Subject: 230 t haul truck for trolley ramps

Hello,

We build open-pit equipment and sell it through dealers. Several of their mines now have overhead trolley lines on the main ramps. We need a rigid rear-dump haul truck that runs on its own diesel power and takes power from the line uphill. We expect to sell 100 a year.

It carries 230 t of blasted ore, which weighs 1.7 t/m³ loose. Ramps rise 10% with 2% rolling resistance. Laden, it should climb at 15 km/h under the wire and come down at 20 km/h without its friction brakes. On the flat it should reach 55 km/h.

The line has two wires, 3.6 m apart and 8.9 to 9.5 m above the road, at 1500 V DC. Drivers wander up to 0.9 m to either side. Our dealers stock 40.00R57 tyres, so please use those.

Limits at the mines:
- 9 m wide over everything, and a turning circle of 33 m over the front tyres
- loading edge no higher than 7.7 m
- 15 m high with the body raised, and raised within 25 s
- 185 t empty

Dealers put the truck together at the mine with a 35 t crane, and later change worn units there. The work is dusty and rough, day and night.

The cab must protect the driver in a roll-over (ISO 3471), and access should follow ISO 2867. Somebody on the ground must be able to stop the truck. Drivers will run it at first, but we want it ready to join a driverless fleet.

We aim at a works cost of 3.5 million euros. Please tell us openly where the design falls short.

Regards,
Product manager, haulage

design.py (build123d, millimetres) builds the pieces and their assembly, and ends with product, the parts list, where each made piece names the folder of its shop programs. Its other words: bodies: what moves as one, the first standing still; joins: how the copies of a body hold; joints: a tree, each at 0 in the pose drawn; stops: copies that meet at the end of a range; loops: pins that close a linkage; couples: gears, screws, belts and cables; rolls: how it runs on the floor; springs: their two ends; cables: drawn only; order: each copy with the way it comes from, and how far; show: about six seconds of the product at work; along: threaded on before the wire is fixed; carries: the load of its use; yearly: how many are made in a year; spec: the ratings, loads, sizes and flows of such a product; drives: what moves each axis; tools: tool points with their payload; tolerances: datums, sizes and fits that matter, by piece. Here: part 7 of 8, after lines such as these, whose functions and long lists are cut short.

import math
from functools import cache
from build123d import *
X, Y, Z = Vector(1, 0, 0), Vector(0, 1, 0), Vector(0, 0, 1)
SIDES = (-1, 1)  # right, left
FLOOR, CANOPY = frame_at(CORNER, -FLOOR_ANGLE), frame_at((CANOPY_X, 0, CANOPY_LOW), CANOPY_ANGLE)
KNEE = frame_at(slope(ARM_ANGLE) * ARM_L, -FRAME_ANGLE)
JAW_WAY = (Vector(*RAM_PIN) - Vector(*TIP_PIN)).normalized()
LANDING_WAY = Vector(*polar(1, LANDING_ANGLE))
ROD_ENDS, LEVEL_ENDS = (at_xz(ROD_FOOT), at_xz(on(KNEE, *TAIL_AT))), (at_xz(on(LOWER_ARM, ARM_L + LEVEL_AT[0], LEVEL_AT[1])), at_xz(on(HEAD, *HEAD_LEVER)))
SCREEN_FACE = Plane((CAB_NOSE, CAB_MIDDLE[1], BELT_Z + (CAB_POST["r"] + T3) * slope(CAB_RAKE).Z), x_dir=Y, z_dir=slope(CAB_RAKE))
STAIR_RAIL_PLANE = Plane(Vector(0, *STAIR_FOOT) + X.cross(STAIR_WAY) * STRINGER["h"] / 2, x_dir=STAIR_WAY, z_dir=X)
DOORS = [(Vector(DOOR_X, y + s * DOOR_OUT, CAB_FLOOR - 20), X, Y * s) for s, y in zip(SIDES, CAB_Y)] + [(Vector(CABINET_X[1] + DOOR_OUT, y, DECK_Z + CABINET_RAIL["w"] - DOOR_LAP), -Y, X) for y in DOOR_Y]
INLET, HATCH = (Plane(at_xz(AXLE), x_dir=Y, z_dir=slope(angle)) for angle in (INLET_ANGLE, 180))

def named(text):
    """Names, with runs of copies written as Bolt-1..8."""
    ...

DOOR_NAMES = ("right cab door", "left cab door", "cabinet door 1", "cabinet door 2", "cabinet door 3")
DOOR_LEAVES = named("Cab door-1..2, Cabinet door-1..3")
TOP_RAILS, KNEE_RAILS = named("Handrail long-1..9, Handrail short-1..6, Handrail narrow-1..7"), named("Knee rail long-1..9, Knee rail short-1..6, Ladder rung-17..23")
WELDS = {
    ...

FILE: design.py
    "Oil tank shell-2": "Oil tank shell-4, Oil tank lid-2, Engine pad-8..9", "Oil tank shell-3": "Oil tank shell-4, Oil tank lid-1", "Oil tank shell-4": "Oil tank lid-1, Engine pad-10", "Oil tank lid-2": "Tank boss-5",
    "Oil tank lid-1": "Tank boss-6, Return pipe-1", "Deck girder-1": "Collar cap-1..2, Girder lug-1..12", "Deck beam-1": "Cleaner hanger-1", "Deck beam-5": "Cleaner hanger-2",
    "Front girder-1": "Deck beam-2..4, Front girder foot-1..2",
    "Deck end beam-1": "Deck beam-1..3, Deck end beam-2, Deck side beam-1, Deck plate grid-1, Deck plate right-1, Deck plate cabinet-1, Cleaner hanger-1",
    "Deck end beam-2": "Deck beam-3..5, Deck side beam-2, Deck plate middle-1, Deck plate cab-1, Cleaner hanger-2",
    "Deck end beam-3": "Deck beam-1..3, Deck end beam-4, Deck side beam-1, Deck plate grid-1, Deck plate right-1, Deck plate cabinet-1",
    "Deck end beam-4": "Deck beam-3..5, Deck side beam-2, Deck plate middle-1, Deck plate cab-1", "Deck side beam-1": "Cleaner hanger-1, Flap arm-3, Mirror arm-1",
    "Deck side beam-2": "Cleaner hanger-2, Flap arm-4, Mirror arm-2",
    "Deck plate grid-1": "Deck beam-1, Deck side beam-1, Deck plate right-1, Insulator pad-10, Post foot-1..2, Post foot-19..20",
    "Deck plate right-1": "Deck beam-1..2, Deck plate cabinet-1, Stay pad-1, Cable guard-1, Post foot-17, Post foot-41..42", "Deck plate cabinet-1": "Deck beam-2..3, Post foot-15, Post foot-18",
    "Deck plate middle-1": "Deck beam-3..4, Deck plate cabinet-1, Deck plate cab-1, Post foot-13, Post foot-16", "Deck plate cab-1": "Deck beam-4..5, Stay pad-2",
    "Deck plate left-1": "Deck beam-5, Deck end beam-2, Deck end beam-4, Deck side beam-2, Deck plate cab-1, Insulator pad-9, Post foot-3..8, Post foot-14, Post foot-21..24",
    **{f"Post foot-{n}": post for n, post in enumerate(named("Handrail post-1..44, Bumper grab rail-1..2"), 1)},
    **{rail: f"Handrail post-{2 * n - 1}..{2 * n}" for rails in (TOP_RAILS, KNEE_RAILS) for n, rail in enumerate(rails, 1)},
    "Grid end-1": "Cabinet sole-3, Cabinet sole-7, Grid side-1..2", "Grid end-2": "Cabinet sole-4, Cabinet sole-8, Grid side-1..2",
    "Grid side-1": "Grid screen-1..2, Grid screen frame-1..2", "Grid side-2": "Grid screen-3..4, Grid screen frame-3..4", "Grid lid-1": "Post foot-11..12, Post foot-29..30, Cabinet sole-5..6",
    "Cabinet wall right-1": "Cabinet sole-1, Cabinet wall left-1, Cabinet roof-1", "Cabinet wall left-1": "Cabinet sole-2, Cabinet roof-1",
    "Cabinet side right-1": "Cabinet sole-1, Cabinet wall right-1, Cabinet rail-1..2, Door post-5, Cabinet roof-1",
    "Cabinet side left-1": "Cabinet sole-2, Cabinet wall left-1, Cabinet rail-1..2, Door post-8, Cabinet roof-1", "Cabinet rail-1": "Door post-5..8", "Cabinet rail-2": "Door post-5..8, Cabinet roof-1",
    "Cab sole-1": "Cab post-1, Cab post-3, Door post-1..2, Cab header-5..6, Cab cowl-1", "Cab sole-2": "Cab post-2, Cab post-4, Door post-3..4, Cab header-5..6, Cab cowl-1",
    "Cab post-1": "Cab header-1, Cab header-3, Cab header-5, Cab lower panel-1, Cab quarter panel-1", "Cab post-2": "Cab header-1, Cab header-4..5, Cab lower panel-2, Cab quarter panel-2",
    "Cab post-3": "Cab header-2..3, Cab header-6, Door post-2, Cab cowl-1, Cab window panel-1", "Cab post-4": "Cab header-2, Cab header-4, Cab header-6, Door post-4, Cab cowl-1, Cab window panel-1",
    "Cab header-3": "Door post-1..2, Cab quarter panel-1", "Cab header-4": "Door post-3..4, Cab quarter panel-2",
    "Door post-1": "Cab lower panel-1, Cab quarter panel-1, Door hinge pin-1..2", "Door post-3": "Cab lower panel-2, Cab quarter panel-2, Door hinge pin-3..4",
    "Door post-6": "Door hinge pin-5..6", "Door post-7": "Door hinge pin-7..8", "Door post-8": "Door hinge pin-9..10",
    "Cab lower panel-1": "Cab header-5, Cab lower panel-2, Cab quarter panel-1", "Cab lower panel-2": "Cab header-5, Cab quarter panel-2", "Cab header-1": "Cab quarter panel-1..2",
    "Cab quarter panel-1": "Cab quarter panel-2", "Cab window panel-1": "Cab cowl-1, Insulator pad-11",
    "Cab roof-1": "Cab post-1, Cab post-3, Cab header-1..3, Cab roof-2", "Cab roof-2": "Cab post-2, Cab post-4, Cab header-1..2, Cab header-4",
    **{skin: f"Door frame-{n}, Latch housing-{n}, Door hinge socket-{2 * n - 1}..{2 * n}" for n, skin in enumerate(DOOR_LEAVES, 1)},
    "Hood side-1": "Grille-1", "Hood side-2": "Grille-3", "Hood top-1": "Post foot-9..10, Post foot-39..40, Hood side-1..2, Ladder landing-1..2",
    "Ladder landing-1": "Post foot-31..34", "Ladder landing-2": "Post foot-35..38", "Grille rail-1": "Hood side-1..2, Grille mullion-1..2, Grille-1..3",
    "Grille rail-2": "Hood side-1..2, Hood top-1, Grille mullion-1..2, Grille-1..3", "Grille-1": "Grille mullion-1", "Grille-2": "Grille mullion-1..2, Grille-1, Grille-3",
    "Grille-3": "Grille mullion-2", "Ladder rail-1": "Ladder landing-1, Ladder rung-1..8", "Ladder rail-2": "Ladder landing-2, Ladder rung-9..16",
    "Ladder rail-3": "Ladder landing-1, Ladder rung-1..8", "Ladder rail-4": "Ladder landing-2, Ladder rung-9..16", "Battery tray-1": "Battery box end-1..2",
    "Step rail long-1": "Step tread-1..5, Step grab rail-1", "Step rail long-2": "Step tread-1..5, Step grab rail-2",
    "Step rail short-1": "Step tread-6..8", "Step rail short-2": "Step tread-6..8, Ladder rung-24", "Sill-1": "Bolster-1, Bolster-3, Bolster-5, Bolster-7, Bolster-9, Hinge lug-1..2",
    "Sill-2": "Bolster-2, Bolster-4, Bolster-6, Bolster-8, Bolster-10, Hinge lug-3..4", "Bolster-1": "Bolster-2", "Bolster-3": "Hoist lug-1..2",
    "Bolster-4": "Bolster-3, Floor plate-2, Floor plate-4, Hoist lug-3..4", "Bolster-6": "Bolster-5, Floor plate-4", "Bolster-7": "Bolster-8", "Bolster-9": "Bolster-10",
    "Bolster-11": "Bolster-12", "Bolster-13": "Bolster-14, Sling lug-1", "Bolster-14": "Sling lug-2", "Floor plate-1": "Bolster-1, Bolster-3, Floor plate-2, Side plate front-1",
    "Floor plate-2": "Bolster-2, Floor plate-4, Side plate front-2", "Floor plate-3": "Bolster-3, Bolster-5, Floor plate-1, Floor plate-4..5, Side plate second-1, Front side rib-1",
    "Floor plate-5": "Bolster-5, Bolster-7, Side plate third-1", "Floor plate-6": "Bolster-6, Bolster-8, Floor plate-4..5, Floor plate-8, Side plate third-2, Front side rib-2",
    "Floor plate-7": "Bolster-7, Bolster-9, Floor plate-5, Floor plate-8..9, Pivot lug-5..6, Side plate fourth-1", "Floor plate-8": "Bolster-8, Bolster-10, Pivot lug-7..8, Side plate fourth-2",
    "Floor plate-9": "Bolster-9, Bolster-11, Side plate fifth-1, Side doubler-1",
    "Floor plate-10": "Bolster-10, Bolster-12, Floor plate-8..9, Floor plate-12, Side plate fifth-2, Side doubler-2",
    "Floor plate-11": "Bolster-11, Bolster-13, Floor plate-9, Floor plate-12, Side plate tail-1, Tail corner-1, Side doubler-1",
    "Floor plate-12": "Bolster-12, Bolster-14, Side plate tail-2, Tail corner-2, Side doubler-2",
    "Floor nose-1": "Bolster-1, Floor plate-1, Floor nose-2, Front wall-1..3, Front post-1, Front rib-1..2",
    "Floor nose-2": "Bolster-2, Floor plate-2, Front wall-4..6, Front post-2, Front rib-3..4", "Front wall-1": "Side plate front-1, Front belt-1, Canopy plate-1",
    "Front wall-2": "Front wall-1, Front wall-3, Front rib-1, Front belt-1..2, Canopy plate-2", "Front wall-3": "Front belt-2..3",
    "Front wall-4": "Front wall-3, Front wall-5, Front rib-3, Front belt-3..4, Canopy plate-4", "Front wall-5": "Front wall-6, Front rib-4, Front belt-4..5",
    "Front wall-6": "Side plate front-2, Front belt-5, Canopy plate-6", "Side plate second-1": "Side plate front-1, Side plate third-1",
    "Side plate second-2": "Floor plate-4, Side plate front-2, Side plate third-2", "Side plate fourth-1": "Side plate third-1, Side plate fifth-1",
    "Side plate fourth-2": "Side plate third-2, Side plate fifth-2", "Side plate fifth-1": "Side plate tail-1", "Side plate fifth-2": "Side plate tail-2",
    "Front post-1": "Floor plate-1, Front wall-1, Side plate front-1, Front side rib-1, Front belt-1, Knee brace-1, Knee plate-1",
    "Front post-2": "Floor plate-2, Front wall-6, Side plate front-2, Front side rib-2, Front belt-5, Knee brace-2, Knee plate-2",
    "Front side rib-1": "Floor plate-5, Side plate front-1, Side plate second-1, Side plate third-1, Knee plate-1",
    "Front side rib-2": "Floor plate-4, Side plate front-2, Side plate second-2, Side plate third-2, Knee plate-2",
    "Middle side rib-1": "Floor plate-7, Floor plate-9, Side plate second-1, Side plate third-1, Side plate fourth-1, Side plate fifth-1, Side doubler-1, Doubler cap-1, Top rail apron-1",
    "Middle side rib-2": "Floor plate-8, Floor plate-10, Side plate second-2, Side plate third-2, Side plate fourth-2, Side plate fifth-2, Side doubler-2, Doubler cap-2, Top rail apron-2",
    "Tail side rib-1": "Side plate fourth-1, Side plate fifth-1, Side plate tail-1, Side doubler-1, Doubler cap-1, Top rail apron-1",
    "Tail side rib-2": "Side plate fourth-2, Side plate fifth-2, Side plate tail-2, Side doubler-2, Doubler cap-2, Top rail apron-2",
    "Doubler cap-1": "Side plate fourth-1, Side plate fifth-1, Side doubler-1",
    "Doubler cap-2": "Side plate fourth-2, Side plate fifth-2, Side doubler-2", "Front rib-1": "Front belt-1..2, Canopy rib-1, Canopy plate-2",

    "Front rib-2": "Front wall-3, Front belt-2..3, Canopy rib-2", "Front rib-3": "Front belt-3..4, Canopy rib-3, Canopy plate-4", "Front rib-4": "Front belt-4..5, Canopy rib-4",
    "Canopy beam-1": "Front wall-1, Side plate front-1, Front post-1, Top rail-1, Canopy plate-1, Knee brace-1, Knee cover-1, Top rail apron-1, Knee plate-1, Spill guard-1, Guard riser-1",
    "Canopy beam-2": "Front wall-6, Side plate front-2, Front post-2, Top rail-2, Canopy plate-6, Knee brace-2, Knee cover-2, Top rail apron-2, Knee plate-2, Spill guard-2, Guard riser-2",
    "Top rail-1": "Side plate front-1, Side plate second-1, Side plate third-1, Side plate fourth-1, Tail side rib-1, Knee cover-1, Top rail apron-1",
    "Top rail-2": "Side plate front-2, Side plate second-2, Side plate third-2, Side plate fourth-2, Tail side rib-2, Knee cover-2, Top rail apron-2",
    "Canopy plate-2": "Canopy rib-1, Canopy plate-1, Guard gusset-1", "Canopy plate-3": "Front wall-3, Front rib-2, Canopy rib-2, Canopy plate-2, Canopy plate-4, Guard gusset-2",
    "Canopy plate-4": "Canopy rib-3, Guard gusset-3", "Canopy plate-5": "Front wall-5, Front rib-4, Canopy rib-4, Canopy plate-4, Canopy plate-6, Guard gusset-4",
    "Knee plate-1": "Knee brace-1, Top rail apron-1", "Knee plate-2": "Knee brace-2, Top rail apron-2",
    "Spill guard-1": "Canopy rib-1..2, Canopy plate-1..3, Spill guard-2, Guard lip-1, Guard riser-1, Guard gusset-1..2",
    "Spill guard-2": "Canopy rib-3..4, Canopy plate-4..6, Guard lip-2, Guard riser-2, Guard gusset-3..4", "Guard lip-1": "Guard lip-2, Guard riser-1, Guard gusset-1..2",
    "Guard lip-2": "Guard riser-2, Guard gusset-3..4", "Portal beam-1": "Portal leg-1..2, Portal post-1..2, Landing plate-1, Landing edge-1, Post foot-28",
    "Portal leg-1": "Portal foot-1, Cross brace long-1, Cross brace short-2", "Portal leg-2": "Portal foot-2, Cross brace long-1, Cross brace short-1",
    "Portal foot-1": "Stair foot-1", "Cross brace long-1": "Cross brace short-1..2", "Portal post-1": "Post tie-1, Post diagonal-1, Platform tie-1, Side knee-1, Rear knee-1",
    "Portal post-2": "Post tie-1, Post diagonal-1, Platform tie-2, Short knee-1, Rear knee-2", "Platform tie-1": "Rear knee-1", "Platform tie-2": "Rear knee-2",
    "Platform tie-7": "Platform end-1", "Platform tie-8": "Platform end-2",
    "Platform beam-1": "Platform tie-1..8, Insulator pad-1..2, Insulator pad-5..6, Platform end-1..2, Knee bar-3..4",
    "Platform beam-2": "Platform tie-1..8, Insulator pad-3..4, Insulator pad-7..8, Platform end-1..2", "Side knee-1": "Platform tie-5", "Short knee-1": "Platform tie-4",
    "Rear stay-1": "Platform tie-3, Portal foot-3", "Rear stay-2": "Platform tie-4, Portal foot-4", "Arrester box-1": "Platform tie-1, Platform tie-3",
    "Landing plate-1": "Landing edge-1, Post foot-25..27", "Stair rail-1": "Ladder rung-25..27", "Stair rail-2": "Ladder rung-28..30",
    "Stringer-1": "Landing edge-1, Stair tread-1..10, Stair foot-1, Ladder rung-25..27",
    "Stringer-2": "Landing edge-1, Stair tread-1..10, Stair foot-1, Ladder rung-28..30", "Pantograph base-1": "Pivot lug-1..2, Rod lug-1..6",
    "Pantograph base-2": "Pivot lug-3..4, Rod lug-7..12", "Lower arm-1": "Knee sleeve-5, Knee sleeve-1, Levelling lug-1..2",
    "Lower arm-2": "Knee sleeve-6, Knee sleeve-2, Levelling lug-3..4", "Knee sleeve-5": "Crank-1..2", "Knee sleeve-6": "Crank-3..4", "Knee sleeve-3": "Head post-1..2", "Knee sleeve-4": "Head post-3..4",
    "Knee bar-1": "Knee cheek-1..2, Tail lug-1..4, Upper tube-1..2", "Knee bar-2": "Knee cheek-3..4, Tail lug-5..8, Upper tube-3..4", "Top bar-1": "Upper tube-1..2, Head lug-1..2",
    "Top bar-2": "Upper tube-3..4, Head lug-3..4", "Head beam-1": "Head post-1..2, Shoe guide-1..2", "Head beam-2": "Head post-3..4, Shoe guide-3..4",
    "Trunnion boss-1": "Hoist trunnion-1, Rail web belly-2, Rail web rise-2", "Trunnion boss-2": "Hoist trunnion-2, Rail web belly-4, Rail web rise-4", "Jaw wall-1": "Steering arm-1, Steering jaw-1",
    "Nose gusset-1": "Nose lug-1, Rail web belly-1", "Nose gusset-2": "Nose lug-2, Rail web belly-3", "Nose gusset-3": "Nose lug-1, Rail web belly-1", "Nose gusset-4": "Nose lug-2, Rail web belly-3",
    "Strut foot lug-5": "Axle shell short-1, Axle shell long-2", "Sling lug-3": "Bolster-13..14", "Sling lug-4": "Bolster-9..10",
    "Jaw wall-2": "Steering arm-2, Steering jaw-2", "Jaw wall-3": "Steering anchor-1, Steering jaw-3", "Axle diaphragm-1": "Axle shell long-1, Axle shell short-1, Coaming-1..2",
    "Axle diaphragm-2": "Axle shell long-2, Axle shell short-2, Coaming-1..2", "Axle ring-1": "Axle shell long-1, Axle shell short-1", "Axle ring-2": "Axle shell long-1, Axle shell short-1",
    "Axle ring-3": "Axle shell long-2, Axle shell short-2", "Axle ring-4": "Axle shell long-2, Axle shell short-2", "Link post gusset-1": "Link foot post-1, Axle shell short-1",
    "Link post gusset-2": "Link foot post-1, Axle shell long-1",
    "Exhaust pipe-1": "Exhaust flange-1..2", "Exhaust pipe-2": "Exhaust flange-3..4", "Girder foot-1": "Deck beam-1", "Girder foot-2": "Deck beam-2", "Girder foot-3": "Deck beam-4, Cab bearer-1",
    "Girder foot-4": "Cab bearer-2", "Girder foot-5": "Deck beam-3", "Girder foot-6": "Deck beam-5", "Silencer hanger-1": "Deck beam-2", "Silencer hanger-2": "Deck beam-4",
    "Cab bearer-1": "Cab seat-1..2, Front girder-1, Deck end beam-2", "Cab bearer-2": "Cab seat-3..4, Cleaner hanger-2, Flap arm-4, Deck end beam-2", "Cab seat-1": "Deck plate cab-1",
    "Cab seat-2": "Deck plate cab-1", "Cab seat-3": "Deck plate left-1", "Cab seat-4": "Deck plate left-1",
    "Knee web-1": "Upper tube-1..2", "Knee web-2": "Upper tube-3..4", **{f"Strip carrier-{n}": f"Strip horn-{2 * n - 1}..{2 * n}" for n in range(1, 5)},
    **{name: f"Rod eye-{2 * n - 1}..{2 * n}" for n, name in enumerate(named("Coupling rod-1..4, Levelling rod-1..2"), 1)},
    "Battery box lid-1": "Battery box lid-2, Battery bar-1..2", "Battery box lid-2": "Battery bar-1..2",
    "Sill tail-1": "Sill-1, Sill cap-3, Bolster-11, Bolster-13", "Sill tail-2": "Sill-2, Sill cap-4, Bolster-12, Bolster-14", "Sill cap-1": "Sill-1", "Sill cap-2": "Sill-2",
    "Hoist bracket-1": "Sill-1, Bolster-3, Hoist lug-1..2", "Hoist bracket-2": "Sill-2, Bolster-4, Hoist lug-3..4", "Hoist bracket-3": "Sill-1, Bolster-3, Hoist lug-1..2",
    "Hoist bracket-4": "Sill-2, Bolster-4, Hoist lug-3..4", "Hoist tie plate-1": "Sill-1..2, Bolster-3..4", "Hoist tie plate-2": "Sill-1..2, Bolster-3..4",
    **{f"Bolster cap-{n}": f"Bolster-{n}" for n in range(1, 15)},
}
PRESSED = {
    "Hinge boss-1": "Hinge bush-1..2", "Hinge boss-2": "Hinge bush-3..4", "Nose eye-1": "Nose bearing ring-1", "Transverse link-1": "Link bearing ring-1..2",
    "Steering cylinder-1": "Link bearing ring-5", "Steering rod-1": "Link bearing ring-6", "Steering cylinder-2": "Link bearing ring-7", "Steering rod-2": "Link bearing ring-8",
    "Strut pad-1": "Strut dowel-1..2", "Strut pad-2": "Strut dowel-3..4", "Seal retainer-1": "Strut wiper-1", "Seal retainer-2": "Strut wiper-2",
    "Strut gland-1": "Strut seal-1, Strut bush-1, Strut O ring-1", "Strut gland-2": "Strut seal-2, Strut bush-2, Strut O ring-2", "Strut rod-1": "Rebound collar-1, Strut piston-1, Knuckle-1",
    "Strut rod-2": "Rebound collar-2, Strut piston-2, Knuckle-2", "Strut cap-1": "Strut O ring-3", "Strut cap-2": "Strut O ring-4", "Front hub-1": "Inner bearing cup-1, Hub seal-1, Outer bearing cup-1, Dowel pin-25..36",
    "Front hub-2": "Inner bearing cup-2, Hub seal-2, Outer bearing cup-2, Dowel pin-37..48", "Tie rod eye-1": "Link bearing ring-3", "Tie rod eye-2": "Link bearing ring-4", "Deck plate right-1": "Grommet-9",
    "Deck plate cabinet-1": "Grommet-1..3, Grommet-5..6", "Deck plate middle-1": "Grommet-4, Grommet-7..8", "Deck plate cab-1": "Grommet-10, Grommet-13", "Deck plate left-1": "Grommet-11..12",
    "Knuckle-2": "Dowel pin-13..24, Dowel pin-73..84", "Brake carrier-2": "Dowel pin-13..24, Dowel pin-55, Dowel pin-57, Dowel pin-59", "Steering arm-2": "Dowel pin-73..84", "Brake disc-2": "Dowel pin-37..48",
    "Knuckle-1": "Dowel pin-1..12, Dowel pin-61..72", "Brake carrier-1": "Dowel pin-1..12, Dowel pin-49, Dowel pin-51, Dowel pin-53", "Steering arm-1": "Dowel pin-61..72", "Brake disc-1": "Dowel pin-25..36",
    **{f"Front caliper-{n}": f"Dowel pin-{47 + 2 * n}..{48 + 2 * n}" for n in range(1, 7)},
    **{f"Knee sleeve-{n}": f"Pivot bearing-{2 * n - 1}..{2 * n}" for n in range(1, 7)}, **{f"Rod eye-{n}": f"Eye bush-{n}" for n in range(1, 13)},
}
GLUED = {
    "Cab window panel-1": "Cab glass-1", "Cab door-1": "Door glass-1", "Cab door-2": "Door glass-2", "Cab quarter panel-1": "Door glass-3, Door glass-5", "Cab quarter panel-2": "Door glass-4, Door glass-6",
    "Door seal-1": "Door post-1..2, Cab sole-1, Cab header-3", "Door seal-2": "Door post-3..4, Cab sole-2, Cab header-4",
    **{f"Door seal-{n}": f"Door post-{n + 2}..{n + 3}, Cabinet rail-1..2" for n in (3, 4, 5)}, "Strip carrier-1": "Carbon strip-1",
    "Strip carrier-2": "Carbon strip-2", "Strip carrier-3": "Carbon strip-3", "Strip carrier-4": "Carbon strip-4",
}

UP, DOWN, FRONT, REAR, LEFT, RIGHT = Z, -Z, X, -X, Y, -Y
RAM_WAYS = [Vector(-JAW_WAY.X, -s * JAW_WAY.Y) for s in SIDES]  # along the walls of the forks


def put(names, way=None, travel=0, *further):
    """A step of the assembly: these copies come from that way; further ways and travels lead on outward."""
    if further:
        return {"put": named(names), "path": [list(w * t) for w, t in zip((way, *further[::2]), (travel, *further[1::2]))]}
    return {"put": named(names), **({"from": list(way), "travel": travel} if way else {})}


def group(name, *steps):
    return {"group": name, "steps": list(steps)}


def hang_door(n):
    """A door is welded up with its hinges and its latch, and hung."""
    name, out = DOOR_NAMES[n - 1], DOORS[n - 1][2]
    hinges = [put(f"Door hinge pin-{k}, Door hinge socket-{k}", out, 150) for k in (2 * n - 1, 2 * n)]
    return [group(name, put(f"Door frame-{n}"), put(DOOR_LEAVES[n - 1], out, 50), *hinges, put(f"Latch housing-{n}, Latch handle-{n}", out, 150)), put(f"@{name}", out, 250)]


def fit_rod(name, first, ends, travel):
    """A pantograph's rod gets its two eyes and their bushes, and goes in from the front."""
    along = (ends[1] - ends[0]).normalized()
    welded = group(f"{name} with eyes", put(name), put(f"Rod eye-{first}", -along, 100), put(f"Rod eye-{first + 1}", along, 100))
    return [group(f"{name} with bushes", welded, put(f"@{name} with eyes"), put(f"Eye bush-{first}..{first + 1}", LEFT, 50)), put(f"@{name} with bushes", FRONT, travel)]


def fit_carrier(n):
    """A strip's carrier gets its horns, and is laid on the head."""
    return [group(f"strip carrier {n}", put(f"Strip carrier-{n}"), put(f"Strip horn-{2 * n - 1}", RIGHT, 50), put(f"Strip horn-{2 * n}", LEFT, 50)), put(f"@strip carrier {n}", UP, 300)]


ORDER = [
    group("frame",
        group("right rail",
            put("Rail flange low-1"), put("Rail flange belly-1", UP, 50), put("Rail web horn-1..2", UP, 1850), put("Rail web front-1..2", UP, 1850),
            put("Rail web middle-1..2", UP, 1850), put("Rail web belly-1..2", UP, 2150), put("Rail web rise-1..2", UP, 2300), put("Rail web arch-1..2", UP, 1550),
            put("Rail web tail-1..2", UP, 1050), put("Rail flange front-1", UP, 2250), put("Rail flange hump-1", UP, 1800), put("Rail flange tail-1", UP, 850),
            put("Hinge boss-1", LEFT, 350)),
        put("@right rail"), put("Torque tube-1", UP, 2150),
        group("left rail",
            put("Rail flange low-2"), put("Rail flange belly-2", UP, 50), put("Rail web horn-3..4", UP, 1850), put("Rail web front-3..4", UP, 1850),
            put("Rail web middle-3..4", UP, 1850), put("Rail web belly-3..4", UP, 2150), put("Rail web rise-3..4", UP, 2300), put("Rail web arch-3..4", UP, 1550),
            put("Rail web tail-3..4", UP, 1050), put("Rail flange front-2", UP, 2250), put("Rail flange hump-2", UP, 1800), put("Rail flange tail-2", UP, 850),
            put("Hinge boss-2", LEFT, 350)),
        put("@left rail", UP, 2650), put("Tail tube-1", UP, 800), put("Front tie-2", UP, 2750), put("Front tie-1", UP, 2650), put("Steering anchor-1", DOWN, 50), put("Jaw wall-3", DOWN, 50),
        put("Steering jaw-3", DOWN, 50), put("Nose lug-1..2", DOWN, 1100), put("Strut top lug-1", RIGHT, 150), put("Strut top lug-2", REAR, 800), put("Strut top lug-3..4", LEFT, 350),
        put("Link top post-1", LEFT, 300), put("Hoist trunnion-1", RIGHT, 350), put("Hoist trunnion-2", LEFT, 350), put("Trunnion boss-1", RIGHT, 400), put("Trunnion boss-2", LEFT, 400),
        put("Nose gusset-1..4", DOWN, 900),
        put("Collar cheek-1..4", UP, 2450), put("Collar inner wall-1..2", UP, 1800), put("Collar outer wall-1", RIGHT, 850), put("Collar outer wall-2", LEFT, 850),
        put("Strut pad-1..2", UP, 1600), put("Collar cap-1..2", UP, 100), put("Engine pad-1..4", UP, 1750), put("Tank bracket-1..6", UP, 2200), put("Tank bracket plate-1..6", UP, 2300),
        put("Bumper-1", UP, 2650), put("Outrigger-1..2", UP, 2650), put("Bumper tie-1..2", UP, 2450), put("Bumper end-1..2", UP, 2650), put("Walkway-1", UP, 2250),
        put("Bumper nose-1", UP, 2600), put("Tow horn-1..2", FRONT, 650), put("Tow horn shell-1", FRONT, 650), put("Tow boss-1..2", UP, 2300), put("Tow hook-1", RIGHT, 150),
        put("Tow hook-2", LEFT, 150), put("Column-1..2", UP, 2250), put("Column cap-1..2", UP, 100), put("Column wing-1..2", UP, 2250), put("Flap arm-1..2", UP, 1100),
        put("Post foot-43..46", UP, 2450), put("Handrail post-43..44", UP, 2450), put("Handrail narrow-7", UP, 1500), put("Ladder rung-23", RIGHT, 1650), put("Bumper grab rail-1..2", LEFT, 900),
        put("Deck girder-1", UP, 50), put("Girder lug-1..12", UP, 100)),
    put("@frame"), put("Strut dowel-1..2", RIGHT, 1600), put("Strut dowel-3..4", LEFT, 1600), put("Hinge bush-1", RIGHT, 2550), put("Hinge bush-2..4", LEFT, 3900),
    put("Seated switch-1..2", FLOOR.z_dir, 850), put("Grid cover-3..4", FRONT, 2050), put("Bolt M6x20-9..16", FRONT, 2050),
    put("Tail lamp-1..2, Sounder-1..2", -FLOOR.x_dir, 200), put("Sounder-3", REAR, 50, DOWN, 700),
    group("axle",
        group("axle housing",
            put("Axle shell long-1"), put("Axle shell long-2", UP, 1350), put("Axle shell short-1", REAR, 950), put("Axle shell short-2", UP, 1300), put("Axle diaphragm-1", RIGHT, 1100),
            put("Axle diaphragm-2", LEFT, 1100), put("Axle ring-2", RIGHT, 600), put("Axle ring-1", RIGHT, 400), put("Axle ring-3", LEFT, 600), put("Axle ring-4", LEFT, 400),
            put("Axle flange-1", RIGHT, 100), put("Axle flange-2", LEFT, 100), put("Nose cheek-1", FRONT, 350), put("Nose cheek-2", LEFT, 1100), put("Nose eye-1", UP, 1150),
            put("Nose chord-1", UP, 700), put("Nose chord-2", DOWN, 250), put("Nose wing-1..2", UP, 700), put("Strut foot lug-1", REAR, 300), put("Strut foot lug-2..3", DOWN, 650),
            put("Strut foot lug-4", LEFT, 450), put("Strut foot lug-5", DOWN, 650), put("Link foot post-1", UP, 200), put("Link post gusset-1..2", UP, 400), put("Coaming-1", INLET.z_dir, 950), put("Coaming-2", REAR, 500)),
        put("@axle housing"), put("Hatch cover-1", UP, 1150), put("Inlet cover-1", UP, 600), put("Bolt M12x30-23..26", INLET.z_dir, 850), put("Bolt M12x30-27..30", REAR, 400),
        put("Nose retainer-1", RIGHT, 1300), put("Bolt M16x45-85..96", RIGHT, 1300), put("Nose bearing ring-1, Nose bearing ball-1", LEFT, 1300), put("Nose retainer-2", LEFT, 1300), put("Bolt M16x45-97..108", LEFT, 1300),
        put("Motor frame-1, Motor stator-1, Motor rotor-1, Planet carrier-1, Planet-1..3, "
            "First planet-1..3, Ring gear-1, Rear hub-1, Motor brake caliper-1..3, Motor speed sensor-1, Rear hub cap-1", RIGHT, 500),
        put("Motor frame-2, Motor stator-2, Motor rotor-2, Planet carrier-2, Planet-4..6, "
            "First planet-4..6, Ring gear-2, Rear hub-2, Motor brake caliper-4..6, Motor speed sensor-2, Rear hub cap-2", LEFT, 500),
        put("Bolt M30x110-1..22", RIGHT, 135, UP, 950), put("Bolt M30x110-23..46", RIGHT, 135, DOWN, 850), put("Bolt M30x110-47..48", RIGHT, 135, FRONT, 2350),
        put("Bolt M30x110-49..70", LEFT, 135, UP, 950), put("Bolt M30x110-71..94", LEFT, 135, DOWN, 850), put("Bolt M30x110-95..96", LEFT, 135, REAR, 500)),
    put("@axle", DOWN, 1650), put("Nose pin-1", RIGHT, 335, DOWN, 550), put("Hinge pin cap-1", DOWN, 700), put("Bolt M24x70-175..177", LEFT, 100, DOWN, 700),
    put("Rear strut barrel-1, Rear strut rod-1, Rear strut ball-1..2", REAR, 850), put("Rear strut barrel-2, Rear strut rod-2, Rear strut ball-3..4", REAR, 850),
    put("Strut pin-1..2", LEFT, 335, UP, 2750), put("Strut pin-3..4", RIGHT, 335, UP, 2750), put("Strut pin cap-1, Strut pin cap-3", DOWN, 700),
    put("Strut pin cap-2, Strut pin cap-4", REAR, 700), put("Bolt M16x45-73..78", RIGHT, 100, REAR, 700), put("Bolt M16x45-79..84", LEFT, 100, REAR, 700),
    group("transverse link",
        put("Transverse link-1"), put("Link bearing ring-1, Link bearing ball-1", FRONT, 150), put("Link bearing ring-2, Link bearing ball-2", FRONT, 150)),
    put("@transverse link", LEFT, 3950),
    group("right strut",
        group("right strut housing",
            put("Strut tube-1"), put("Strut saddle-1..3", UP, 1300), put("Strut plate-1", UP, 1400)),
        put("@right strut housing"),
        group("right gland",
            put("Strut gland-1"), put("Strut bush-1", UP, 150), put("Strut seal-1", DOWN, 50), put("Strut O ring-1", UP, 150)),
        put("@right gland", DOWN, 150),
        group("right retainer",
            put("Seal retainer-1"), put("Strut wiper-1", DOWN, 50)),
        put("@right retainer", DOWN, 50), put("Bolt M16x90-49..60", DOWN, 100),
        group("right strut rod set",
            put("Strut rod-1"), put("Rebound collar-1", UP, 950), put("Valve ring-1", UP, 100), put("Strut piston-1", UP, 100), put("Bolt M24x90-25..30", UP, 200)),
        put("@right strut rod set", UP, 2600),
        group("right cap",
            put("Strut cap-1"), put("Strut O ring-3", UP, 100)),
        put("@right cap", UP, 50), put("Bolt M16x90-1..24", UP, 100), put("Charging valve-1", UP, 50)),
    put("@right strut", RIGHT, 1650),
    group("left strut",
        group("left strut housing",
            put("Strut tube-2"), put("Strut saddle-4..6", UP, 1300), put("Strut plate-2", UP, 1400)),
        put("@left strut housing"),
        group("left gland",
            put("Strut gland-2"), put("Strut bush-2", UP, 150), put("Strut seal-2", DOWN, 50), put("Strut O ring-2", UP, 150)),
        put("@left gland", DOWN, 150),
        group("left retainer",
            put("Seal retainer-2"), put("Strut wiper-2", DOWN, 50)),
        put("@left retainer", DOWN, 50), put("Bolt M16x90-61..72", DOWN, 100),
        group("left strut rod set",
            put("Strut rod-2"), put("Rebound collar-2", UP, 950), put("Valve ring-2", UP, 100), put("Strut piston-2", UP, 100), put("Bolt M24x90-31..36", UP, 200)),
        put("@left strut rod set", UP, 2600),
        group("left cap",
            put("Strut cap-2"), put("Strut O ring-4", UP, 100)),
        put("@left cap", UP, 50), put("Bolt M16x90-25..48", UP, 100), put("Charging valve-2", UP, 50)),
    put("@left strut", LEFT, 1650), put("Bolt M36x120-1..16", RIGHT, 1750), put("Bolt M36x120-17..32", LEFT, 1750),
    group("right wheel end",
        put("Knuckle-1"), put("Brake carrier-1", RIGHT, 800), put("Bolt M24x70-1..12", RIGHT, 80, UP, 700), put("Bolt M24x70-13..24", RIGHT, 80, DOWN, 700),
        put("Dowel pin-1..6", RIGHT, 110, UP, 700), put("Dowel pin-7..12", RIGHT, 110, DOWN, 700), put("Wheel speed sensor-1", RIGHT, 800),
        group("right hub",
            put("Front hub-1"), put("Inner bearing cup-1, Inner bearing cone-1", LEFT, 150), put("Hub seal-1", LEFT, 50), put("Outer bearing cup-1, Outer bearing cone-1", RIGHT, 100),
            put("Brake disc-1", LEFT, 50), put("Bolt M24x70-49..72", LEFT, 100), put("Dowel pin-25..36", LEFT, 100)),
        put("@right hub", RIGHT, 700), put("Bearing shim-1", RIGHT, 50), put("Bearing retainer-1", RIGHT, 50), put("Bolt M24x70-157..162", RIGHT, 100), put("Front hub cap-1", RIGHT, 50),
        put("Bolt M12x30-85..92", RIGHT, 200), put("Front caliper-1..2", UP, 600), put("Front caliper-3", DOWN, 200), put("Bolt M24x70-97..108", LEFT, 700), put("Dowel pin-49..54", LEFT, 700),
        group("right steering arm",
            put("Steering arm-1"), put("Jaw wall-1", DOWN, 50), put("Steering jaw-1", DOWN, 50)),
        put("@right steering arm", DOWN, 200), put("Bolt M24x140-1..12", DOWN, 350), put("Dowel pin-61..72", DOWN, 350)),
    put("@right wheel end", DOWN, 1400),
    group("left wheel end",
        put("Knuckle-2"), put("Brake carrier-2", LEFT, 800), put("Bolt M24x70-25..36", LEFT, 80, UP, 700), put("Bolt M24x70-37..48", LEFT, 80, DOWN, 700),
        put("Dowel pin-13..18", LEFT, 110, UP, 700), put("Dowel pin-19..24", LEFT, 110, DOWN, 700), put("Wheel speed sensor-2", LEFT, 800),
        group("left hub",
            put("Front hub-2"), put("Inner bearing cup-2, Inner bearing cone-2", RIGHT, 150), put("Hub seal-2", RIGHT, 50), put("Outer bearing cup-2, Outer bearing cone-2", LEFT, 100),
            put("Brake disc-2", RIGHT, 50), put("Bolt M24x70-73..96", RIGHT, 100), put("Dowel pin-37..48", RIGHT, 100)),
        put("@left hub", LEFT, 700), put("Bearing shim-2", LEFT, 50), put("Bearing retainer-2", LEFT, 50), put("Bolt M24x70-163..168", LEFT, 100), put("Front hub cap-2", LEFT, 50),
        put("Bolt M12x30-93..100", LEFT, 200), put("Front caliper-4..5", UP, 600), put("Front caliper-6", DOWN, 200), put("Bolt M24x70-109..120", RIGHT, 700), put("Dowel pin-55..60", RIGHT, 700),
        group("left steering arm",
            put("Steering arm-2"), put("Jaw wall-2", DOWN, 50), put("Steering jaw-2", DOWN, 50)),
        put("@left steering arm", DOWN, 200), put("Bolt M24x140-13..24", DOWN, 350), put("Dowel pin-73..84", DOWN, 350)),
    put("@left wheel end", DOWN, 1400), put("Bolt M24x90-61..68", DOWN, 400),
    group("right steering cylinder",
        put("Steering cylinder-1, Steering rod-1"), put("Link bearing ring-5, Link bearing ball-5", UP, 200), put("Link bearing ring-6, Link bearing ball-6", UP, 200)),
    put("@right steering cylinder", RAM_WAYS[0], 700, DOWN, 250),
    group("left steering cylinder",
        put("Steering cylinder-2, Steering rod-2"), put("Link bearing ring-7, Link bearing ball-7", UP, 200), put("Link bearing ring-8, Link bearing ball-8", UP, 200)),
    put("@left steering cylinder", RAM_WAYS[1], 700, DOWN, 250),
    group("tie rod",
        group("tie rod weldment",
            put("Tie rod tube-1"), put("Tie rod end-1..2", UP, 150), put("Tie rod eye-1..2", UP, 100)),
        put("@tie rod weldment"), put("Link bearing ring-3, Link bearing ball-3", UP, 150), put("Link bearing ring-4, Link bearing ball-4", UP, 150)),
    put("@tie rod", REAR, 500, DOWN, 200), put("Link pin-1", FRONT, 300, RIGHT, 3000), put("Link pin-2", FRONT, 300, LEFT, 2750), put("Link pin-3..8", UP, 300, REAR, 400, UP, 3000),
    put("Link pin cap-1", RIGHT, 3000), put("Link pin cap-2", LEFT, 2750), put("Link pin cap-3..8", DOWN, 50), put("Bolt M16x45-49..54", REAR, 50, LEFT, 3850),
    put("Bolt M16x45-55..72", DOWN, 100),
    group("power module",
        group("subframe",
            put("Subframe rail-1"), put("Subframe tie-1", UP, 550), put("Subframe rail-2", UP, 100)),
        put("@subframe"), put("Engine-1", UP, 500), put("Alternator-1", REAR, 50, UP, 1900), put("Bolt M24x70-169..172", REAR, 100, UP, 1100),
        put("Bolt M24x70-173..174", REAR, 100, DOWN, 700), put("Bolt M24x90-9, Bolt M24x90-11, Bolt M24x90-13, Bolt M24x90-15", UP, 100, RIGHT, 300),
        put("Bolt M24x90-10, Bolt M24x90-12, Bolt M24x90-14, Bolt M24x90-16", UP, 100, LEFT, 300), put("Bolt M24x90-17..24", UP, 1700),
        group("right exhaust",
            put("Exhaust flange-1"), put("Exhaust pipe-1", REAR, 50), put("Exhaust flange-2", REAR, 50)),
        put("@right exhaust", UP, 450),
        group("left exhaust",
            put("Exhaust flange-3"), put("Exhaust pipe-2", REAR, 50), put("Exhaust flange-4", REAR, 50)),
        put("@left exhaust", UP, 450), put("Bolt M16x45-17..21, Bolt M16x45-24..29, Bolt M16x45-32", REAR, 50, UP, 350), put("Bolt M16x45-22..23, Bolt M16x45-30..31", REAR, 50, LEFT, 1500)),
    put("@power module", UP, 20, FRONT, 2800, UP, 2700), put("Bolt M24x90-1..2", UP, 2050), put("Bolt M24x90-3, Bolt M24x90-5, Bolt M24x90-7", UP, 100, RIGHT, 2700),
    put("Bolt M24x90-4, Bolt M24x90-6, Bolt M24x90-8", UP, 100, LEFT, 2700), put("Pump stack-1", REAR, 80, UP, 1800), put("Bolt M24x70-196..197", REAR, 100, DOWN, 1700),
    put("Bolt M24x70-194..195", REAR, 5650),
    group("air duct",
        put("Duct flange-1"), put("Air duct-1", UP, 300), put("Duct end-1", UP, 350)),
    put("@air duct", UP, 1450), put("Bolt M16x35-99..102", REAR, 5650), put("Accumulator-1", REAR, 100, RIGHT, 2200), put("Accumulator-2", REAR, 100, LEFT, 2200),
    put("Bolt M16x45-1..2, Bolt M16x45-4, Bolt M16x45-6..8", REAR, 7650), put("Bolt M16x45-3, Bolt M16x45-5", REAR, 50, DOWN, 1800), put("Radiator-1", FRONT, 700, UP, 2500),
    put("Bolt M16x35-103..106", UP, 2550), put("Fan guard-1", RIGHT, 150, UP, 2400), put("Fan guard-2", LEFT, 150, UP, 2400),
    put("Bolt M12x30-9, Bolt M12x30-12..13, Bolt M12x30-16", REAR, 10350), put("Bolt M12x30-10..11, Bolt M12x30-14..15", REAR, 50, UP, 2300),
    put("Bolt M24x70-145, Bolt M24x70-149", LEFT, 100, DOWN, 850), put("Bolt M24x70-146", LEFT, 100, UP, 2300), put("Bolt M24x70-147, Bolt M24x70-151", RIGHT, 100, DOWN, 850),
    put("Bolt M24x70-148", RIGHT, 100, UP, 2300), put("Bolt M24x70-150", LEFT, 100, UP, 150, RIGHT, 2150), put("Bolt M24x70-152", RIGHT, 100, UP, 150, LEFT, 2150),
    put("Bolt M24x70-153", LEFT, 100, REAR, 4650), put("Hoist barrel-1, Hoist first stage-1, Hoist second stage-1, Hoist rod-1, Hoist ball-1, Hoist ball-3", RIGHT, 2450), put("Bolt M24x70-154", LEFT, 100, UP, 1350),
    put("Bolt M24x70-155", RIGHT, 100, REAR, 4650), put("Hoist barrel-2, Hoist first stage-2, Hoist second stage-2, Hoist rod-2, Hoist ball-2, Hoist ball-4", LEFT, 2450), put("Hinge pin cap-6..7", DOWN, 800),
    put("Bolt M24x70-190..191", RIGHT, 2300), put("Bolt M24x70-192..193", LEFT, 2300),
    group("fuel tank",
        put("Fuel tank lid-1"), put("Fuel tank side-1", UP, 50), put("Fuel tank back-1", UP, 2500), put("Fuel tank baffle-1", UP, 1350), put("Fuel tank end-1..2", UP, 2500),
        put("Fuel tank end-3..4", UP, 1250), put("Fuel receiver-1", UP, 2000), put("Fuel tank lid-2", UP, 50), put("Filter head-1..2", UP, 1550), put("Service box side-1", RIGHT, 250),
        put("Service box side-2", FRONT, 50), put("Service box front-1", RIGHT, 50), put("Tank splash guard-1", UP, 2500), put("Tank boss-1, Tank boss-3", DOWN, 150),
        put("Tank boss-2, Tank boss-4", UP, 200), put("Engine pad-5", UP, 1650), put("Engine pad-6..7", LEFT, 50)),
    put("@fuel tank", RIGHT, 2000),
    group("oil tank",
        put("Oil tank lid-1"), put("Return pipe-1", DOWN, 50), put("Oil tank shell-3", LEFT, 400), put("Oil tank shell-4", RIGHT, 400), put("Oil tank shell-1", LEFT, 400), put("Oil tank shell-2", RIGHT, 400),
        put("Oil tank lid-2", DOWN, 50), put("Tank boss-5", DOWN, 50), put("Tank boss-6", UP, 50), put("Engine pad-8..10", RIGHT, 50)),
    put("@oil tank", LEFT, 2000), put("Bolt M24x70-156", RIGHT, 100, UP, 1350), put("Fuel filter-1..2", DOWN, 1100), put("Tank plug-1..2", DOWN, 850), put("Tank breather-1..2", UP, 1150),
    put("Valve block-1", UP, 1150), put("Bolt M16x35-107..108", UP, 1200), put("Suction strainer-1", DOWN, 1250), put("Bolt M16x35-117..118", DOWN, 850),
    group("deck",
        group("deck frame",
            put("Front girder-1"), put("Front girder foot-1..2", DOWN, 50), put("Deck beam-2..4", UP, 250), put("Cab bearer-1", UP, 250), put("Deck end beam-1", UP, 250),
            put("Deck end beam-2..3", UP, 250), put("Deck end beam-4", UP, 250), put("Deck side beam-1..2", UP, 250), put("Deck beam-1, Deck beam-5, Cab bearer-2", UP, 250),
            put("Cab seat-1..4", UP, 50), put("Girder foot-1..4, Girder foot-5..6, Silencer hanger-1..2", DOWN, 350), put("Deck plate grid-1", UP, 50), put("Deck plate right-1", UP, 50),
            put("Deck plate cabinet-1", UP, 50), put("Deck plate middle-1", UP, 50), put("Deck plate cab-1", UP, 50), put("Deck plate left-1", UP, 50), put("Cleaner hanger-1..2", DOWN, 350),
            put("Flap arm-3..4", DOWN, 350), put("Mirror arm-1..2", UP, 100), put("Stay pad-1..2", UP, 50), put("Insulator pad-9..10", UP, 50),
            put("Cable guard-1", UP, 50), put("Post foot-1..8, Post foot-13..24, Post foot-41..42", UP, 1050),
            put("Handrail post-1..8", UP, 1050), put("Knee rail long-1, Knee rail long-3..4", FRONT, 3000), put("Knee rail long-2", REAR, 1550),
            put("Handrail post-19..24", UP, 1050), put("Knee rail short-1, Knee rail short-3", RIGHT, 7500), put("Knee rail short-2", RIGHT, 1200, UP, 550),
            group("rear rail",
                put("Knee rail long-7"), put("Handrail post-13", RIGHT, 50), put("Handrail post-14", LEFT, 50)),
            put("@rear rail", UP, 1050),
            group("middle rail",
                put("Knee rail long-8"), put("Handrail post-15", RIGHT, 50), put("Handrail post-16", LEFT, 50)),
            put("@middle rail", UP, 1050), put("Handrail post-17..18", UP, 1050), put("Knee rail long-9", RIGHT, 3500), put("Handrail post-41..42", UP, 1050), put("Ladder rung-22", REAR, 600),
            put("Handrail long-1..4, Handrail long-7..9, Handrail short-1..3, Handrail narrow-6", UP, 50)),
        put("@deck frame"), put("Grommet-1..13", UP, 1050),
        group("grid box",
            put("Grid end-1"), put("Grid side-1..2", UP, 800), put("Grid end-2", FRONT, 50), put("Cabinet sole-3..4", DOWN, 50),
            put("Grid screen-1..4", UP, 750), put("Grid screen frame-1..4", UP, 800), put("Cabinet sole-7..8", UP, 50)),
        put("@grid box", UP, 1050), put("Resistor bank-1..2", UP, 1050), put("Grid blower-1..2", UP, 1050),
        group("grid lid",
            put("Grid lid-1"), put("Cabinet sole-5..6", DOWN, 50), put("Post foot-11..12, Post foot-29..30", UP, 50),
            put("Handrail post-11..12, Handrail post-29..30", UP, 50), put("Knee rail long-6", FRONT, 1900),
            put("Knee rail short-6", LEFT, 800), put("Handrail long-6, Handrail short-6", UP, 50)),
        put("@grid lid", UP, 300), put("Bolt M16x35-119..122", UP, 1050), put("Grid cover-1", RIGHT, 700), put("Bolt M6x20-1..4", RIGHT, 700),
        put("Grid cover-2", LEFT, 50, UP, 1400), put("Bolt M6x20-5..8", LEFT, 50, UP, 1400),
        group("cabinet",
            group("cabinet shell",
                put("Cabinet sole-1"), put("Cabinet wall right-1", UP, 50), put("Cabinet wall left-1", UP, 1850), put("Cabinet sole-2", UP, 1850), put("Cabinet side right-1", RIGHT, 100),
                put("Cabinet side left-1", LEFT, 100), put("Cabinet rail-1", FRONT, 100), put("Door post-5..8", FRONT, 100), put("Cabinet rail-2", FRONT, 100), put("Cabinet roof-1", UP, 50)),
            put("@cabinet shell"), put("Phase module-2, Phase module-5, Phase module-8", DOWN, 1550), put("Phase module-1, Phase module-4, Phase module-7", DOWN, 1050),
            put("Rectifier-1, Phase module-3, Phase module-6", DOWN, 550), put("Link capacitor-1..2, Fuse box-1", DOWN, 1650), put("Bolt M12x30-35..76", FRONT, 500, UP, 50, FRONT, 750),
            put("Card standoff-1..6", FRONT, 500, DOWN, 200, RIGHT, 100, FRONT, 750), put("Interface card-1", FRONT, 500, RIGHT, 100, FRONT, 750), put("Card screw-1..6", FRONT, 500, RIGHT, 100, FRONT, 750),
            put("Line breaker-1", RIGHT, 50), put("Bolt M12x30-17..20", LEFT, 150, DOWN, 1750), put("Door seal-3..5", FRONT, 50),
            *hang_door(3), *hang_door(4), *hang_door(5), put("Latch tongue-3..5", REAR, 50, LEFT, 150, DOWN, 1200), put("Bolt M6x20-21..26", REAR, 50, DOWN, 1200)),
        put("@cabinet", UP, 1850), put("Seat-1..2", UP, 1900), put("Steering column-1", UP, 1900), put("Dash-1", UP, 1900),
        group("cab",
            group("cab shell",
                put("Cab sole-1"), put("Cab post-1, Cab post-3", UP, 50), put("Door post-1..2", UP, 1850), put("Cab header-3", UP, 250), put("Cab header-1..2, Cab header-5..6", LEFT, 50),
                put("Cab post-2, Cab post-4", LEFT, 50), put("Cab sole-2", DOWN, 50), put("Door post-3..4", LEFT, 100), put("Cab header-4", UP, 250), put("Cab lower panel-1", RIGHT, 850),
                put("Cab lower panel-2", LEFT, 850), put("Cab quarter panel-1", UP, 1150), put("Cab quarter panel-2", UP, 1150), put("Cab cowl-1", FRONT, 350), put("Cab window panel-1", UP, 1150),
                put("Cab roof-1", UP, 100), put("Cab roof-2", UP, 100), put("Insulator pad-11", FRONT, 150)),
            put("@cab shell"), put("Climate unit-1", REAR, 150), put("Bolt M12x30-125..128", FRONT, 300, DOWN, 550), put("Door seal-1", RIGHT, 50), put("Door seal-2", LEFT, 50),
            *hang_door(1), *hang_door(2), put("Latch tongue-1", LEFT, 100, DOWN, 900), put("Bolt M6x20-17..18", LEFT, 100, DOWN, 900),
            put("Latch tongue-2", RIGHT, 100, DOWN, 900), put("Bolt M6x20-19..20", RIGHT, 100, DOWN, 900)),
        put("@cab", LEFT, 60, UP, 1900), put("Bolt M24x70-121..122, Bolt M24x70-129..130", UP, 100, REAR, 1850),
        put("Bolt M24x70-123..124", UP, 1250, RIGHT, 150, UP, 700), put("Bolt M24x70-131..132", UP, 100, REAR, 100, UP, 1150, LEFT, 1000),
        put("Bolt M24x70-125..126", UP, 1250, LEFT, 350, FRONT, 800), put("Bolt M24x70-133..134", UP, 1250, RIGHT, 350, FRONT, 800),
        put("Bolt M24x70-127..128", UP, 100, REAR, 300, UP, 1150, RIGHT, 250, UP, 700), put("Bolt M24x70-135..136", UP, 100, REAR, 300, UP, 1150, LEFT, 1000),
        put("Cab glass-1", FRONT, 300, UP, 1050), put("Door glass-1, Door glass-3", RIGHT, 50, UP, 1000), put("Door glass-2, Door glass-4", LEFT, 50, UP, 1000), put("Door glass-5..6", REAR, 50, UP, 1000),
        put("Bolt M16x35-49..56", DOWN, 600), put("Wiper motor-1, Wiper arm-1", SCREEN_FACE.z_dir, 250, UP, 1300), put("Marker lamp-7..8", UP, 100), put("Door stop-1..2", UP, 1900),
        put("Bolt M16x35-73..92", DOWN, 600), put("Silencer-1", DOWN, 350), put("Bolt M16x35-41..48", DOWN, 850)),
    put("@deck", UP, 850), put("Bolt M24x90-37..60", DOWN, 100, LEFT, 6300), put("Bolt M16x45-33..36, Bolt M16x45-41..44, Bolt M16x45-48", FRONT, 50, UP, 150, LEFT, 4450),
    put("Bolt M16x45-37..39, Bolt M16x45-46..47", FRONT, 50, RIGHT, 4600), put("Bolt M16x45-40, Bolt M16x45-45", FRONT, 50, DOWN, 150, LEFT, 4100),
    put("Bolt M24x70-137..138, Bolt M24x70-141..142", DOWN, 3250), put("Bolt M24x70-139..140", DOWN, 100, RIGHT, 2350), put("Bolt M24x70-143..144", DOWN, 100, LEFT, 2150),
    put("Air cleaner-1", RIGHT, 1950), put("Air cleaner-2", LEFT, 1700), put("Bolt M16x35-1..2, Bolt M16x35-5..6", DOWN, 3550), put("Bolt M16x35-3", DOWN, 50, RIGHT, 900),
    put("Bolt M16x35-4, Bolt M16x35-7", DOWN, 50, FRONT, 2050), put("Bolt M16x35-8", DOWN, 50, LEFT, 650), put("Mud flap-1", RIGHT, 1850), put("Mud flap-2", LEFT, 1600),
    put("Flap strip-1", RIGHT, 1850), put("Flap strip-2", LEFT, 1600), put("Bolt M16x35-109", REAR, 50, RIGHT, 1750), put("Bolt M16x35-110..111", REAR, 50, DOWN, 2250),
    put("Bolt M16x35-112..116", REAR, 10200), put("Deck flap-1", RIGHT, 1550), put("Deck flap-2", LEFT, 1300), put("Flap strip-3", RIGHT, 1550), put("Flap strip-4", LEFT, 1300),
    put("Bolt M16x35-9..11, Bolt M16x35-13..15", FRONT, 50, DOWN, 3550), put("Bolt M16x35-12, Bolt M16x35-16", FRONT, 3100), put("Mirror right-1", UP, 1950), put("Mirror left-1", UP, 1950),
    put("Fire extinguisher-1", UP, 1900), put("Radio mast-1", UP, 1900), put("Marker lamp-1", RIGHT, 750), put("Marker lamp-2..3, Marker lamp-5..6", FRONT, 1900),
    put("Marker lamp-4", LEFT, 350), put("Headlamp-7..8", FRONT, 1900),
    group("hood",
        put("Hood top-1"), put("Hood side-1", DOWN, 50), put("Hood side-2", LEFT, 50), put("Grille rail-1..2", FRONT, 100),
        put("Grille mullion-1..2", FRONT, 100), put("Grille-1", UP, 2650), put("Grille-2", UP, 2650), put("Grille-3", UP, 2650), put("Ladder landing-1..2", UP, 50),
        put("Ladder rail-1..4", UP, 2750), put("Ladder rung-1..16", UP, 2450), put("Post foot-9..10, Post foot-31..40", UP, 50),
        put("Handrail post-9..10", UP, 50), put("Knee rail long-5", RIGHT, 2150), put("Handrail post-31..40", UP, 1050),
        put("Ladder rung-17..20", REAR, 500), put("Ladder rung-21", LEFT, 2200), put("Handrail long-5, Handrail narrow-1..5", UP, 50)),
    put("@hood", FRONT, 100, UP, 4650), put("Bolt M16x35-93, Bolt M16x35-95", UP, 50, RIGHT, 2700), put("Bolt M16x35-94, Bolt M16x35-96", UP, 50, LEFT, 2300), put("Headlamp-1..6", FRONT, 600),
    put("Stop button-1", RIGHT, 1950), put("Stop button-2", LEFT, 1500), put("Radar-1", FRONT, 450), put("Stop sign-1", UP, 4800), put("Bolt M12x30-21..22", FRONT, 450),
    group("battery box",
        group("battery tray",
            put("Battery tray-1"), put("Battery box end-1..2", UP, 50)),
        put("@battery tray"), put("Battery-1..4", UP, 400),
        group("battery lid",
            put("Battery box lid-1"), put("Battery box lid-2", LEFT, 50), put("Battery bar-1..2", DOWN, 400)),
        put("@battery lid", UP, 400), put("Battery isolator-1", LEFT, 50), put("Bolt M12x30-31..34", UP, 50)),
    put("@battery box", UP, 4600), put("Bolt M16x35-97..98", UP, 4650), put("Step actuator-1, Step shaft-1", UP, 4900), put("Step actuator-2, Step shaft-2", UP, 4900),
    put("Bolt M16x35-17..20", RIGHT, 1950), put("Bolt M16x35-21..24", LEFT, 1500),
    group("right step",
        put("Step rail long-1"), put("Step tread-1", UP, 1350), put("Step rail long-2", UP, 1600), put("Step tread-2..5", RIGHT, 250), put("Step grab rail-1..2", LEFT, 50)),
    put("@right step", UP, 4850),
    group("left step",
        put("Step rail short-1"), put("Step tread-6", UP, 750), put("Step rail short-2", UP, 1000), put("Step tread-7..8", LEFT, 250), put("Ladder rung-24", UP, 100)),
    put("@left step", UP, 4850), put("Bolt M12x30-77..78, Bolt M12x30-83..84", FRONT, 800), put("Bolt M12x30-79..82", REAR, 100, DOWN, 950),
    put("Front rim base-1, Tyre-1", RIGHT, 1950),
    put("Front rim base-2, Tyre-2", LEFT, 1550), put("Bolt M30x80-1..24", RIGHT, 1300), put("Bolt M30x80-25..48", LEFT, 900),
    put("Inner rim base-1, Tyre-3", RIGHT, 3050),
    put("Inner rim base-2, Tyre-4", LEFT, 2650), put("Bolt M30x80-49..60", RIGHT, 620, UP, 5000), put("Bolt M30x80-61..72", RIGHT, 620, DOWN, 1800),
    put("Bolt M30x80-73..84", LEFT, 620, UP, 5000), put("Bolt M30x80-85..96", LEFT, 620, DOWN, 1800),
    put("Outer rim base-1, Tyre-5", RIGHT, 1750),
    put("Outer rim base-2, Tyre-6", LEFT, 1350), put("Bolt M30x80-97..120", RIGHT, 1150), put("Bolt M30x80-121..144", LEFT, 750),
    group("dump body",
        group("body weldment",
            put("Floor plate-1"), put("Floor plate-2", UP, 250), put("Floor plate-3", UP, 50), put("Floor plate-4", UP, 250), put("Floor plate-5", UP, 50), put("Floor plate-6", UP, 250),
            put("Floor plate-7", UP, 50), put("Floor plate-8", UP, 250), put("Floor plate-9", UP, 50), put("Floor plate-10", UP, 250), put("Floor plate-11", UP, 50),
            put("Floor plate-12", UP, 250), put("Floor nose-1", DOWN, 50), put("Floor nose-2", DOWN, 100), put("Bolster-1", DOWN, 100), put("Bolster-2..3", DOWN, 450),
            put("Bolster-4..5", DOWN, 650), put("Bolster-6..7", DOWN, 800), put("Bolster-8..9", DOWN, 1000), put("Bolster-10..11", DOWN, 1200), put("Bolster-12", DOWN, 1200),
            put("Bolster-13", REAR, 450), put("Bolster-14", REAR, 450),
            put("Bolster cap-1, Bolster cap-3, Bolster cap-5, Bolster cap-7, Bolster cap-9, Bolster cap-11, Bolster cap-13", RIGHT, 200),
            put("Bolster cap-2, Bolster cap-4, Bolster cap-6, Bolster cap-8, Bolster cap-10, Bolster cap-12, Bolster cap-14", LEFT, 200), put("Sill-1..2", DOWN, 1150),

            put("Sill tail-1..2", REAR, 2000), put("Sill cap-1..2", FLOOR.x_dir, 150), put("Sill cap-3..4", -FLOOR.x_dir, 50), put("Hinge lug-1..4", DOWN, 1050),
            put("Hoist lug-1..4", DOWN, 500), put("Hoist bracket-1..4, Hoist tie plate-1..2", -FLOOR.z_dir, 500), put("Pivot lug-5..8", DOWN, 1200), put("Sling lug-1..3", REAR, 500), put("Sling lug-4", DOWN, 1200),
            put("Front wall-1", UP, 1200), put("Front wall-2", UP, 3200), put("Front wall-3", UP, 3200), put("Front wall-4", UP, 3200), put("Front wall-5", UP, 3200),
            put("Front wall-6", UP, 3200), put("Side plate front-1..2", UP, 3200), put("Side plate second-1..2", UP, 3000), put("Side plate third-1..2", UP, 2800),
            put("Side plate fourth-1..2", UP, 2650), put("Side plate fifth-1..2", UP, 2450), put("Side plate tail-1..2", UP, 2250), put("Front post-1..2", UP, 3250),
            put("Front side rib-1..2", UP, 2850), put("Middle side rib-1..2", UP, 2500), put("Tail side rib-1..2", UP, 2150), put("Tail corner-1", RIGHT, 50), put("Tail corner-2", LEFT, 50),
            put("Side doubler-1", RIGHT, 50), put("Side doubler-2", LEFT, 50),
            put("Doubler cap-1", RIGHT, 150), put("Doubler cap-2", LEFT, 150), put("Front rib-1..4", FRONT, 1050), put("Front belt-1..5", FRONT, 550), put("Canopy beam-1..2", UP, 850),
            put("Top rail-1..2", UP, 800), put("Canopy rib-1..4", FRONT, 3900), put("Canopy plate-1", UP, 600), put("Canopy plate-2", UP, 600), put("Canopy plate-3", UP, 600),
            put("Canopy plate-4", UP, 600), put("Canopy plate-5", UP, 600), put("Canopy plate-6", UP, 600), put("Knee brace-1", RIGHT, 150), put("Knee brace-2", LEFT, 150),
            put("Knee cover-1..2", UP, 700), put("Top rail apron-1..2", UP, 1300), put("Knee plate-1..2", UP, 1450), put("Spill guard-1", UP, 550), put("Spill guard-2", UP, 750),
            put("Guard lip-1", UP, 50), put("Guard lip-2", UP, 50), put("Guard riser-1", RIGHT, 100), put("Guard riser-2", LEFT, 100), put("Guard gusset-1..4", REAR, 300, UP, 700)),
        put("@body weldment"), put("Body pad-1..8", -FLOOR.z_dir, 550), put("Bolt M16x35-57..72", -FLOOR.z_dir, 600), put("Rock ejector-1..2", DOWN, 1150), put("Ejector pin-1", RIGHT, 1200),
        put("Ejector pin-2", LEFT, 1200), put("Pantograph pin cap-7..8", DOWN, 1950), put("Bolt M12x30-7", LEFT, 50, DOWN, 1950), put("Bolt M12x30-8", RIGHT, 50, DOWN, 1950)),
    put("@dump body", UP, 3950), put("Hinge pin-1", RIGHT, 700, REAR, 3100), put("Hinge pin-2", LEFT, 700, REAR, 3100), put("Hinge pin cap-4..5", REAR, 3100),
    put("Bolt M24x70-184..186", LEFT, 100, REAR, 100, DOWN, 3900), put("Bolt M24x70-187..189", RIGHT, 100, REAR, 100, DOWN, 3900), put("Hoist pin-1", RIGHT, 3300), put("Hoist pin-2", LEFT, 2900),
    put("Hinge pin cap-2", LEFT, 40, -FLOOR.z_dir, 250, REAR, 6500), put("Hinge pin cap-3", RIGHT, 40, -FLOOR.z_dir, 250, REAR, 6500),
    put("Bolt M24x70-178..180", LEFT, 80, -FLOOR.z_dir, 250, REAR, 400, DOWN, 3600), put("Bolt M24x70-181..183", RIGHT, 80, -FLOOR.z_dir, 250, REAR, 400, DOWN, 3600),
    group("portal",
        put("Portal beam-1"), put("Portal leg-1", DOWN, 50), put("Portal leg-2", LEFT, 400), put("Portal foot-1..2", DOWN, 50), put("Cross brace long-1", FRONT, 200),
        put("Cross brace short-1..2", FRONT, 200), put("Portal post-1..2", UP, 2300), put("Post tie-1", UP, 250), put("Post diagonal-1", FRONT, 200), put("Platform tie-1..2", UP, 250),
        put("Platform beam-1..2", UP, 250), put("Platform tie-3..8", UP, 250), put("Insulator pad-1..8", UP, 50), put("Knee bar-3..4", REAR, 50), put("Platform end-1..2", UP, 250), put("Side knee-1", FRONT, 300),
        put("Short knee-1", UP, 1000), put("Arrester box-1", UP, 1300), put("Rear knee-1..2", REAR, 750), put("Rear stay-1..2", REAR, 950), put("Portal foot-3..4", REAR, 350),
        group("stair",
            put("Landing edge-1"), put("Landing plate-1", UP, 50), put("Stringer-1..2", UP, 2800), put("Stair tread-1..9", UP, 2550), put("Stair tread-10", LEFT, 1250), put("Stair foot-1", DOWN, 50),
            put("Ladder rung-25..30", UP, 2450), put("Stair rail-1..2", STAIR_RAIL_PLANE.y_dir, 50, UP, 2450), put("Post foot-25..27", UP, 1050), put("Handrail post-25..27", UP, 1050), put("Knee rail short-4", RIGHT, 3100),
            put("Knee rail short-5", LANDING_WAY, 800), put("Handrail post-28", LANDING_WAY, 100), put("Post foot-28", LANDING_WAY, 150), put("Handrail short-4..5", UP, 50)),
        put("@stair", FRONT, 350)),
    put("@portal", UP, 1200, LEFT, 6800), put("Bolt M16x35-25, Bolt M16x35-27", UP, 50, FRONT, 1250), put("Bolt M16x35-26, Bolt M16x35-28", UP, 400, FRONT, 1250),
    put("Bolt M16x35-29..32", UP, 50, FRONT, 1250), put("Bolt M16x35-33..40", UP, 50, LEFT, 5500), put("Insulator-1..8", UP, 800), put("Headlamp-9", RIGHT, 50, DOWN, 300, RIGHT, 3000),
    group("right pantograph",
        group("right pantograph base",
            put("Pantograph base-1"), put("Pivot lug-1..2", UP, 200), put("Rod lug-1..6", UP, 200)),
        put("@right pantograph base"), put("Pantograph valve-1", UP, 250),
        group("right lower arm",
            group("right lower arm weldment",
                put("Lower arm-1"), put("Knee sleeve-5", LEFT, 250), put("Knee sleeve-1", LEFT, 350), put("Crank-1..2", LEFT, 100), put("Levelling lug-1..2", UP, 100)),
            put("@right lower arm weldment"), put("Pivot bearing-1, Pivot bearing-9", RIGHT, 50), put("Pivot bearing-2, Pivot bearing-10", LEFT, 50)),
        put("@right lower arm", UP, 250), put("Knee pin-5", RIGHT, 600),
        group("right upper frame",
            put("Knee bar-1"), put("Knee cheek-1..2", UP, 100), put("Tail lug-1..4", DOWN, 50), put("Upper tube-1..2", UP, 1050), put("Knee web-1", KNEE.z_dir, 1200), put("Top bar-1", UP, 100), put("Head lug-1..2", UP, 150)),
        put("@right upper frame", UP, 350),
        group("right head",
            group("right head frame",
                put("Knee sleeve-3"), put("Head post-1..2", LEFT, 250), put("Head beam-1", UP, 50), put("Shoe guide-1, Shoe plunger-1", UP, 100), put("Shoe guide-2, Shoe plunger-2", UP, 250)),
            put("@right head frame"), put("Pivot bearing-5", RIGHT, 50), put("Pivot bearing-6", LEFT, 50),
            put("Shoe spring-1..2", UP, 150), put("Shoe buffer-1..2", UP, 50), put("Head arm-1..2", UP, 50), put("Bolt M12x16-1..2", UP, 100),
            *fit_carrier(1), *fit_carrier(2),
            put("Clevis pin-9, Clevis pin-11", FRONT, 50, UP, 100), put("Clevis pin-10, Clevis pin-12", REAR, 50, UP, 100), put("Pantograph pin cap-17..20", UP, 100),
            put("Bolt M12x30-109, Bolt M12x30-111", REAR, 50), put("Bolt M12x30-110, Bolt M12x30-112", FRONT, 50), put("Carbon strip-1..2", UP, 50)),
        put("@right head", UP, 150), put("Knee pin-1..2", RIGHT, 1750), put("Pantograph pin cap-1..2", LEFT, 1350), put("Pantograph pin cap-3", REAR, 250), put("Bolt M12x30-1..3", LEFT, 1450),
        *fit_rod("Coupling rod-1", 1, ROD_ENDS, 750), *fit_rod("Coupling rod-2", 3, ROD_ENDS, 750), *fit_rod("Levelling rod-1", 9, LEVEL_ENDS, 1600),
        put("Pantograph cylinder-1, Pantograph piston rod-1", UP, 100, FRONT, 1100),
        put("Clevis pin-1, Clevis pin-3", LEFT, 50, FRONT, 750), put("Clevis pin-2, Clevis pin-4", RIGHT, 50, FRONT, 750), put("Clevis pin-5..6", RIGHT, 50, FRONT, 1650),
        put("Clevis pin-7", RIGHT, 1700), put("Clevis pin-8", RIGHT, 50, UP, 2300), put("Pantograph pin cap-9..16", FRONT, 1650),
        put("Bolt M12x30-101, Bolt M12x30-103", RIGHT, 1500), put("Bolt M12x30-102, Bolt M12x30-104, Bolt M12x30-107..108", LEFT, 1500), put("Bolt M12x30-105..106", LEFT, 50, FRONT, 1650)),
    put("@right pantograph", UP, 700),
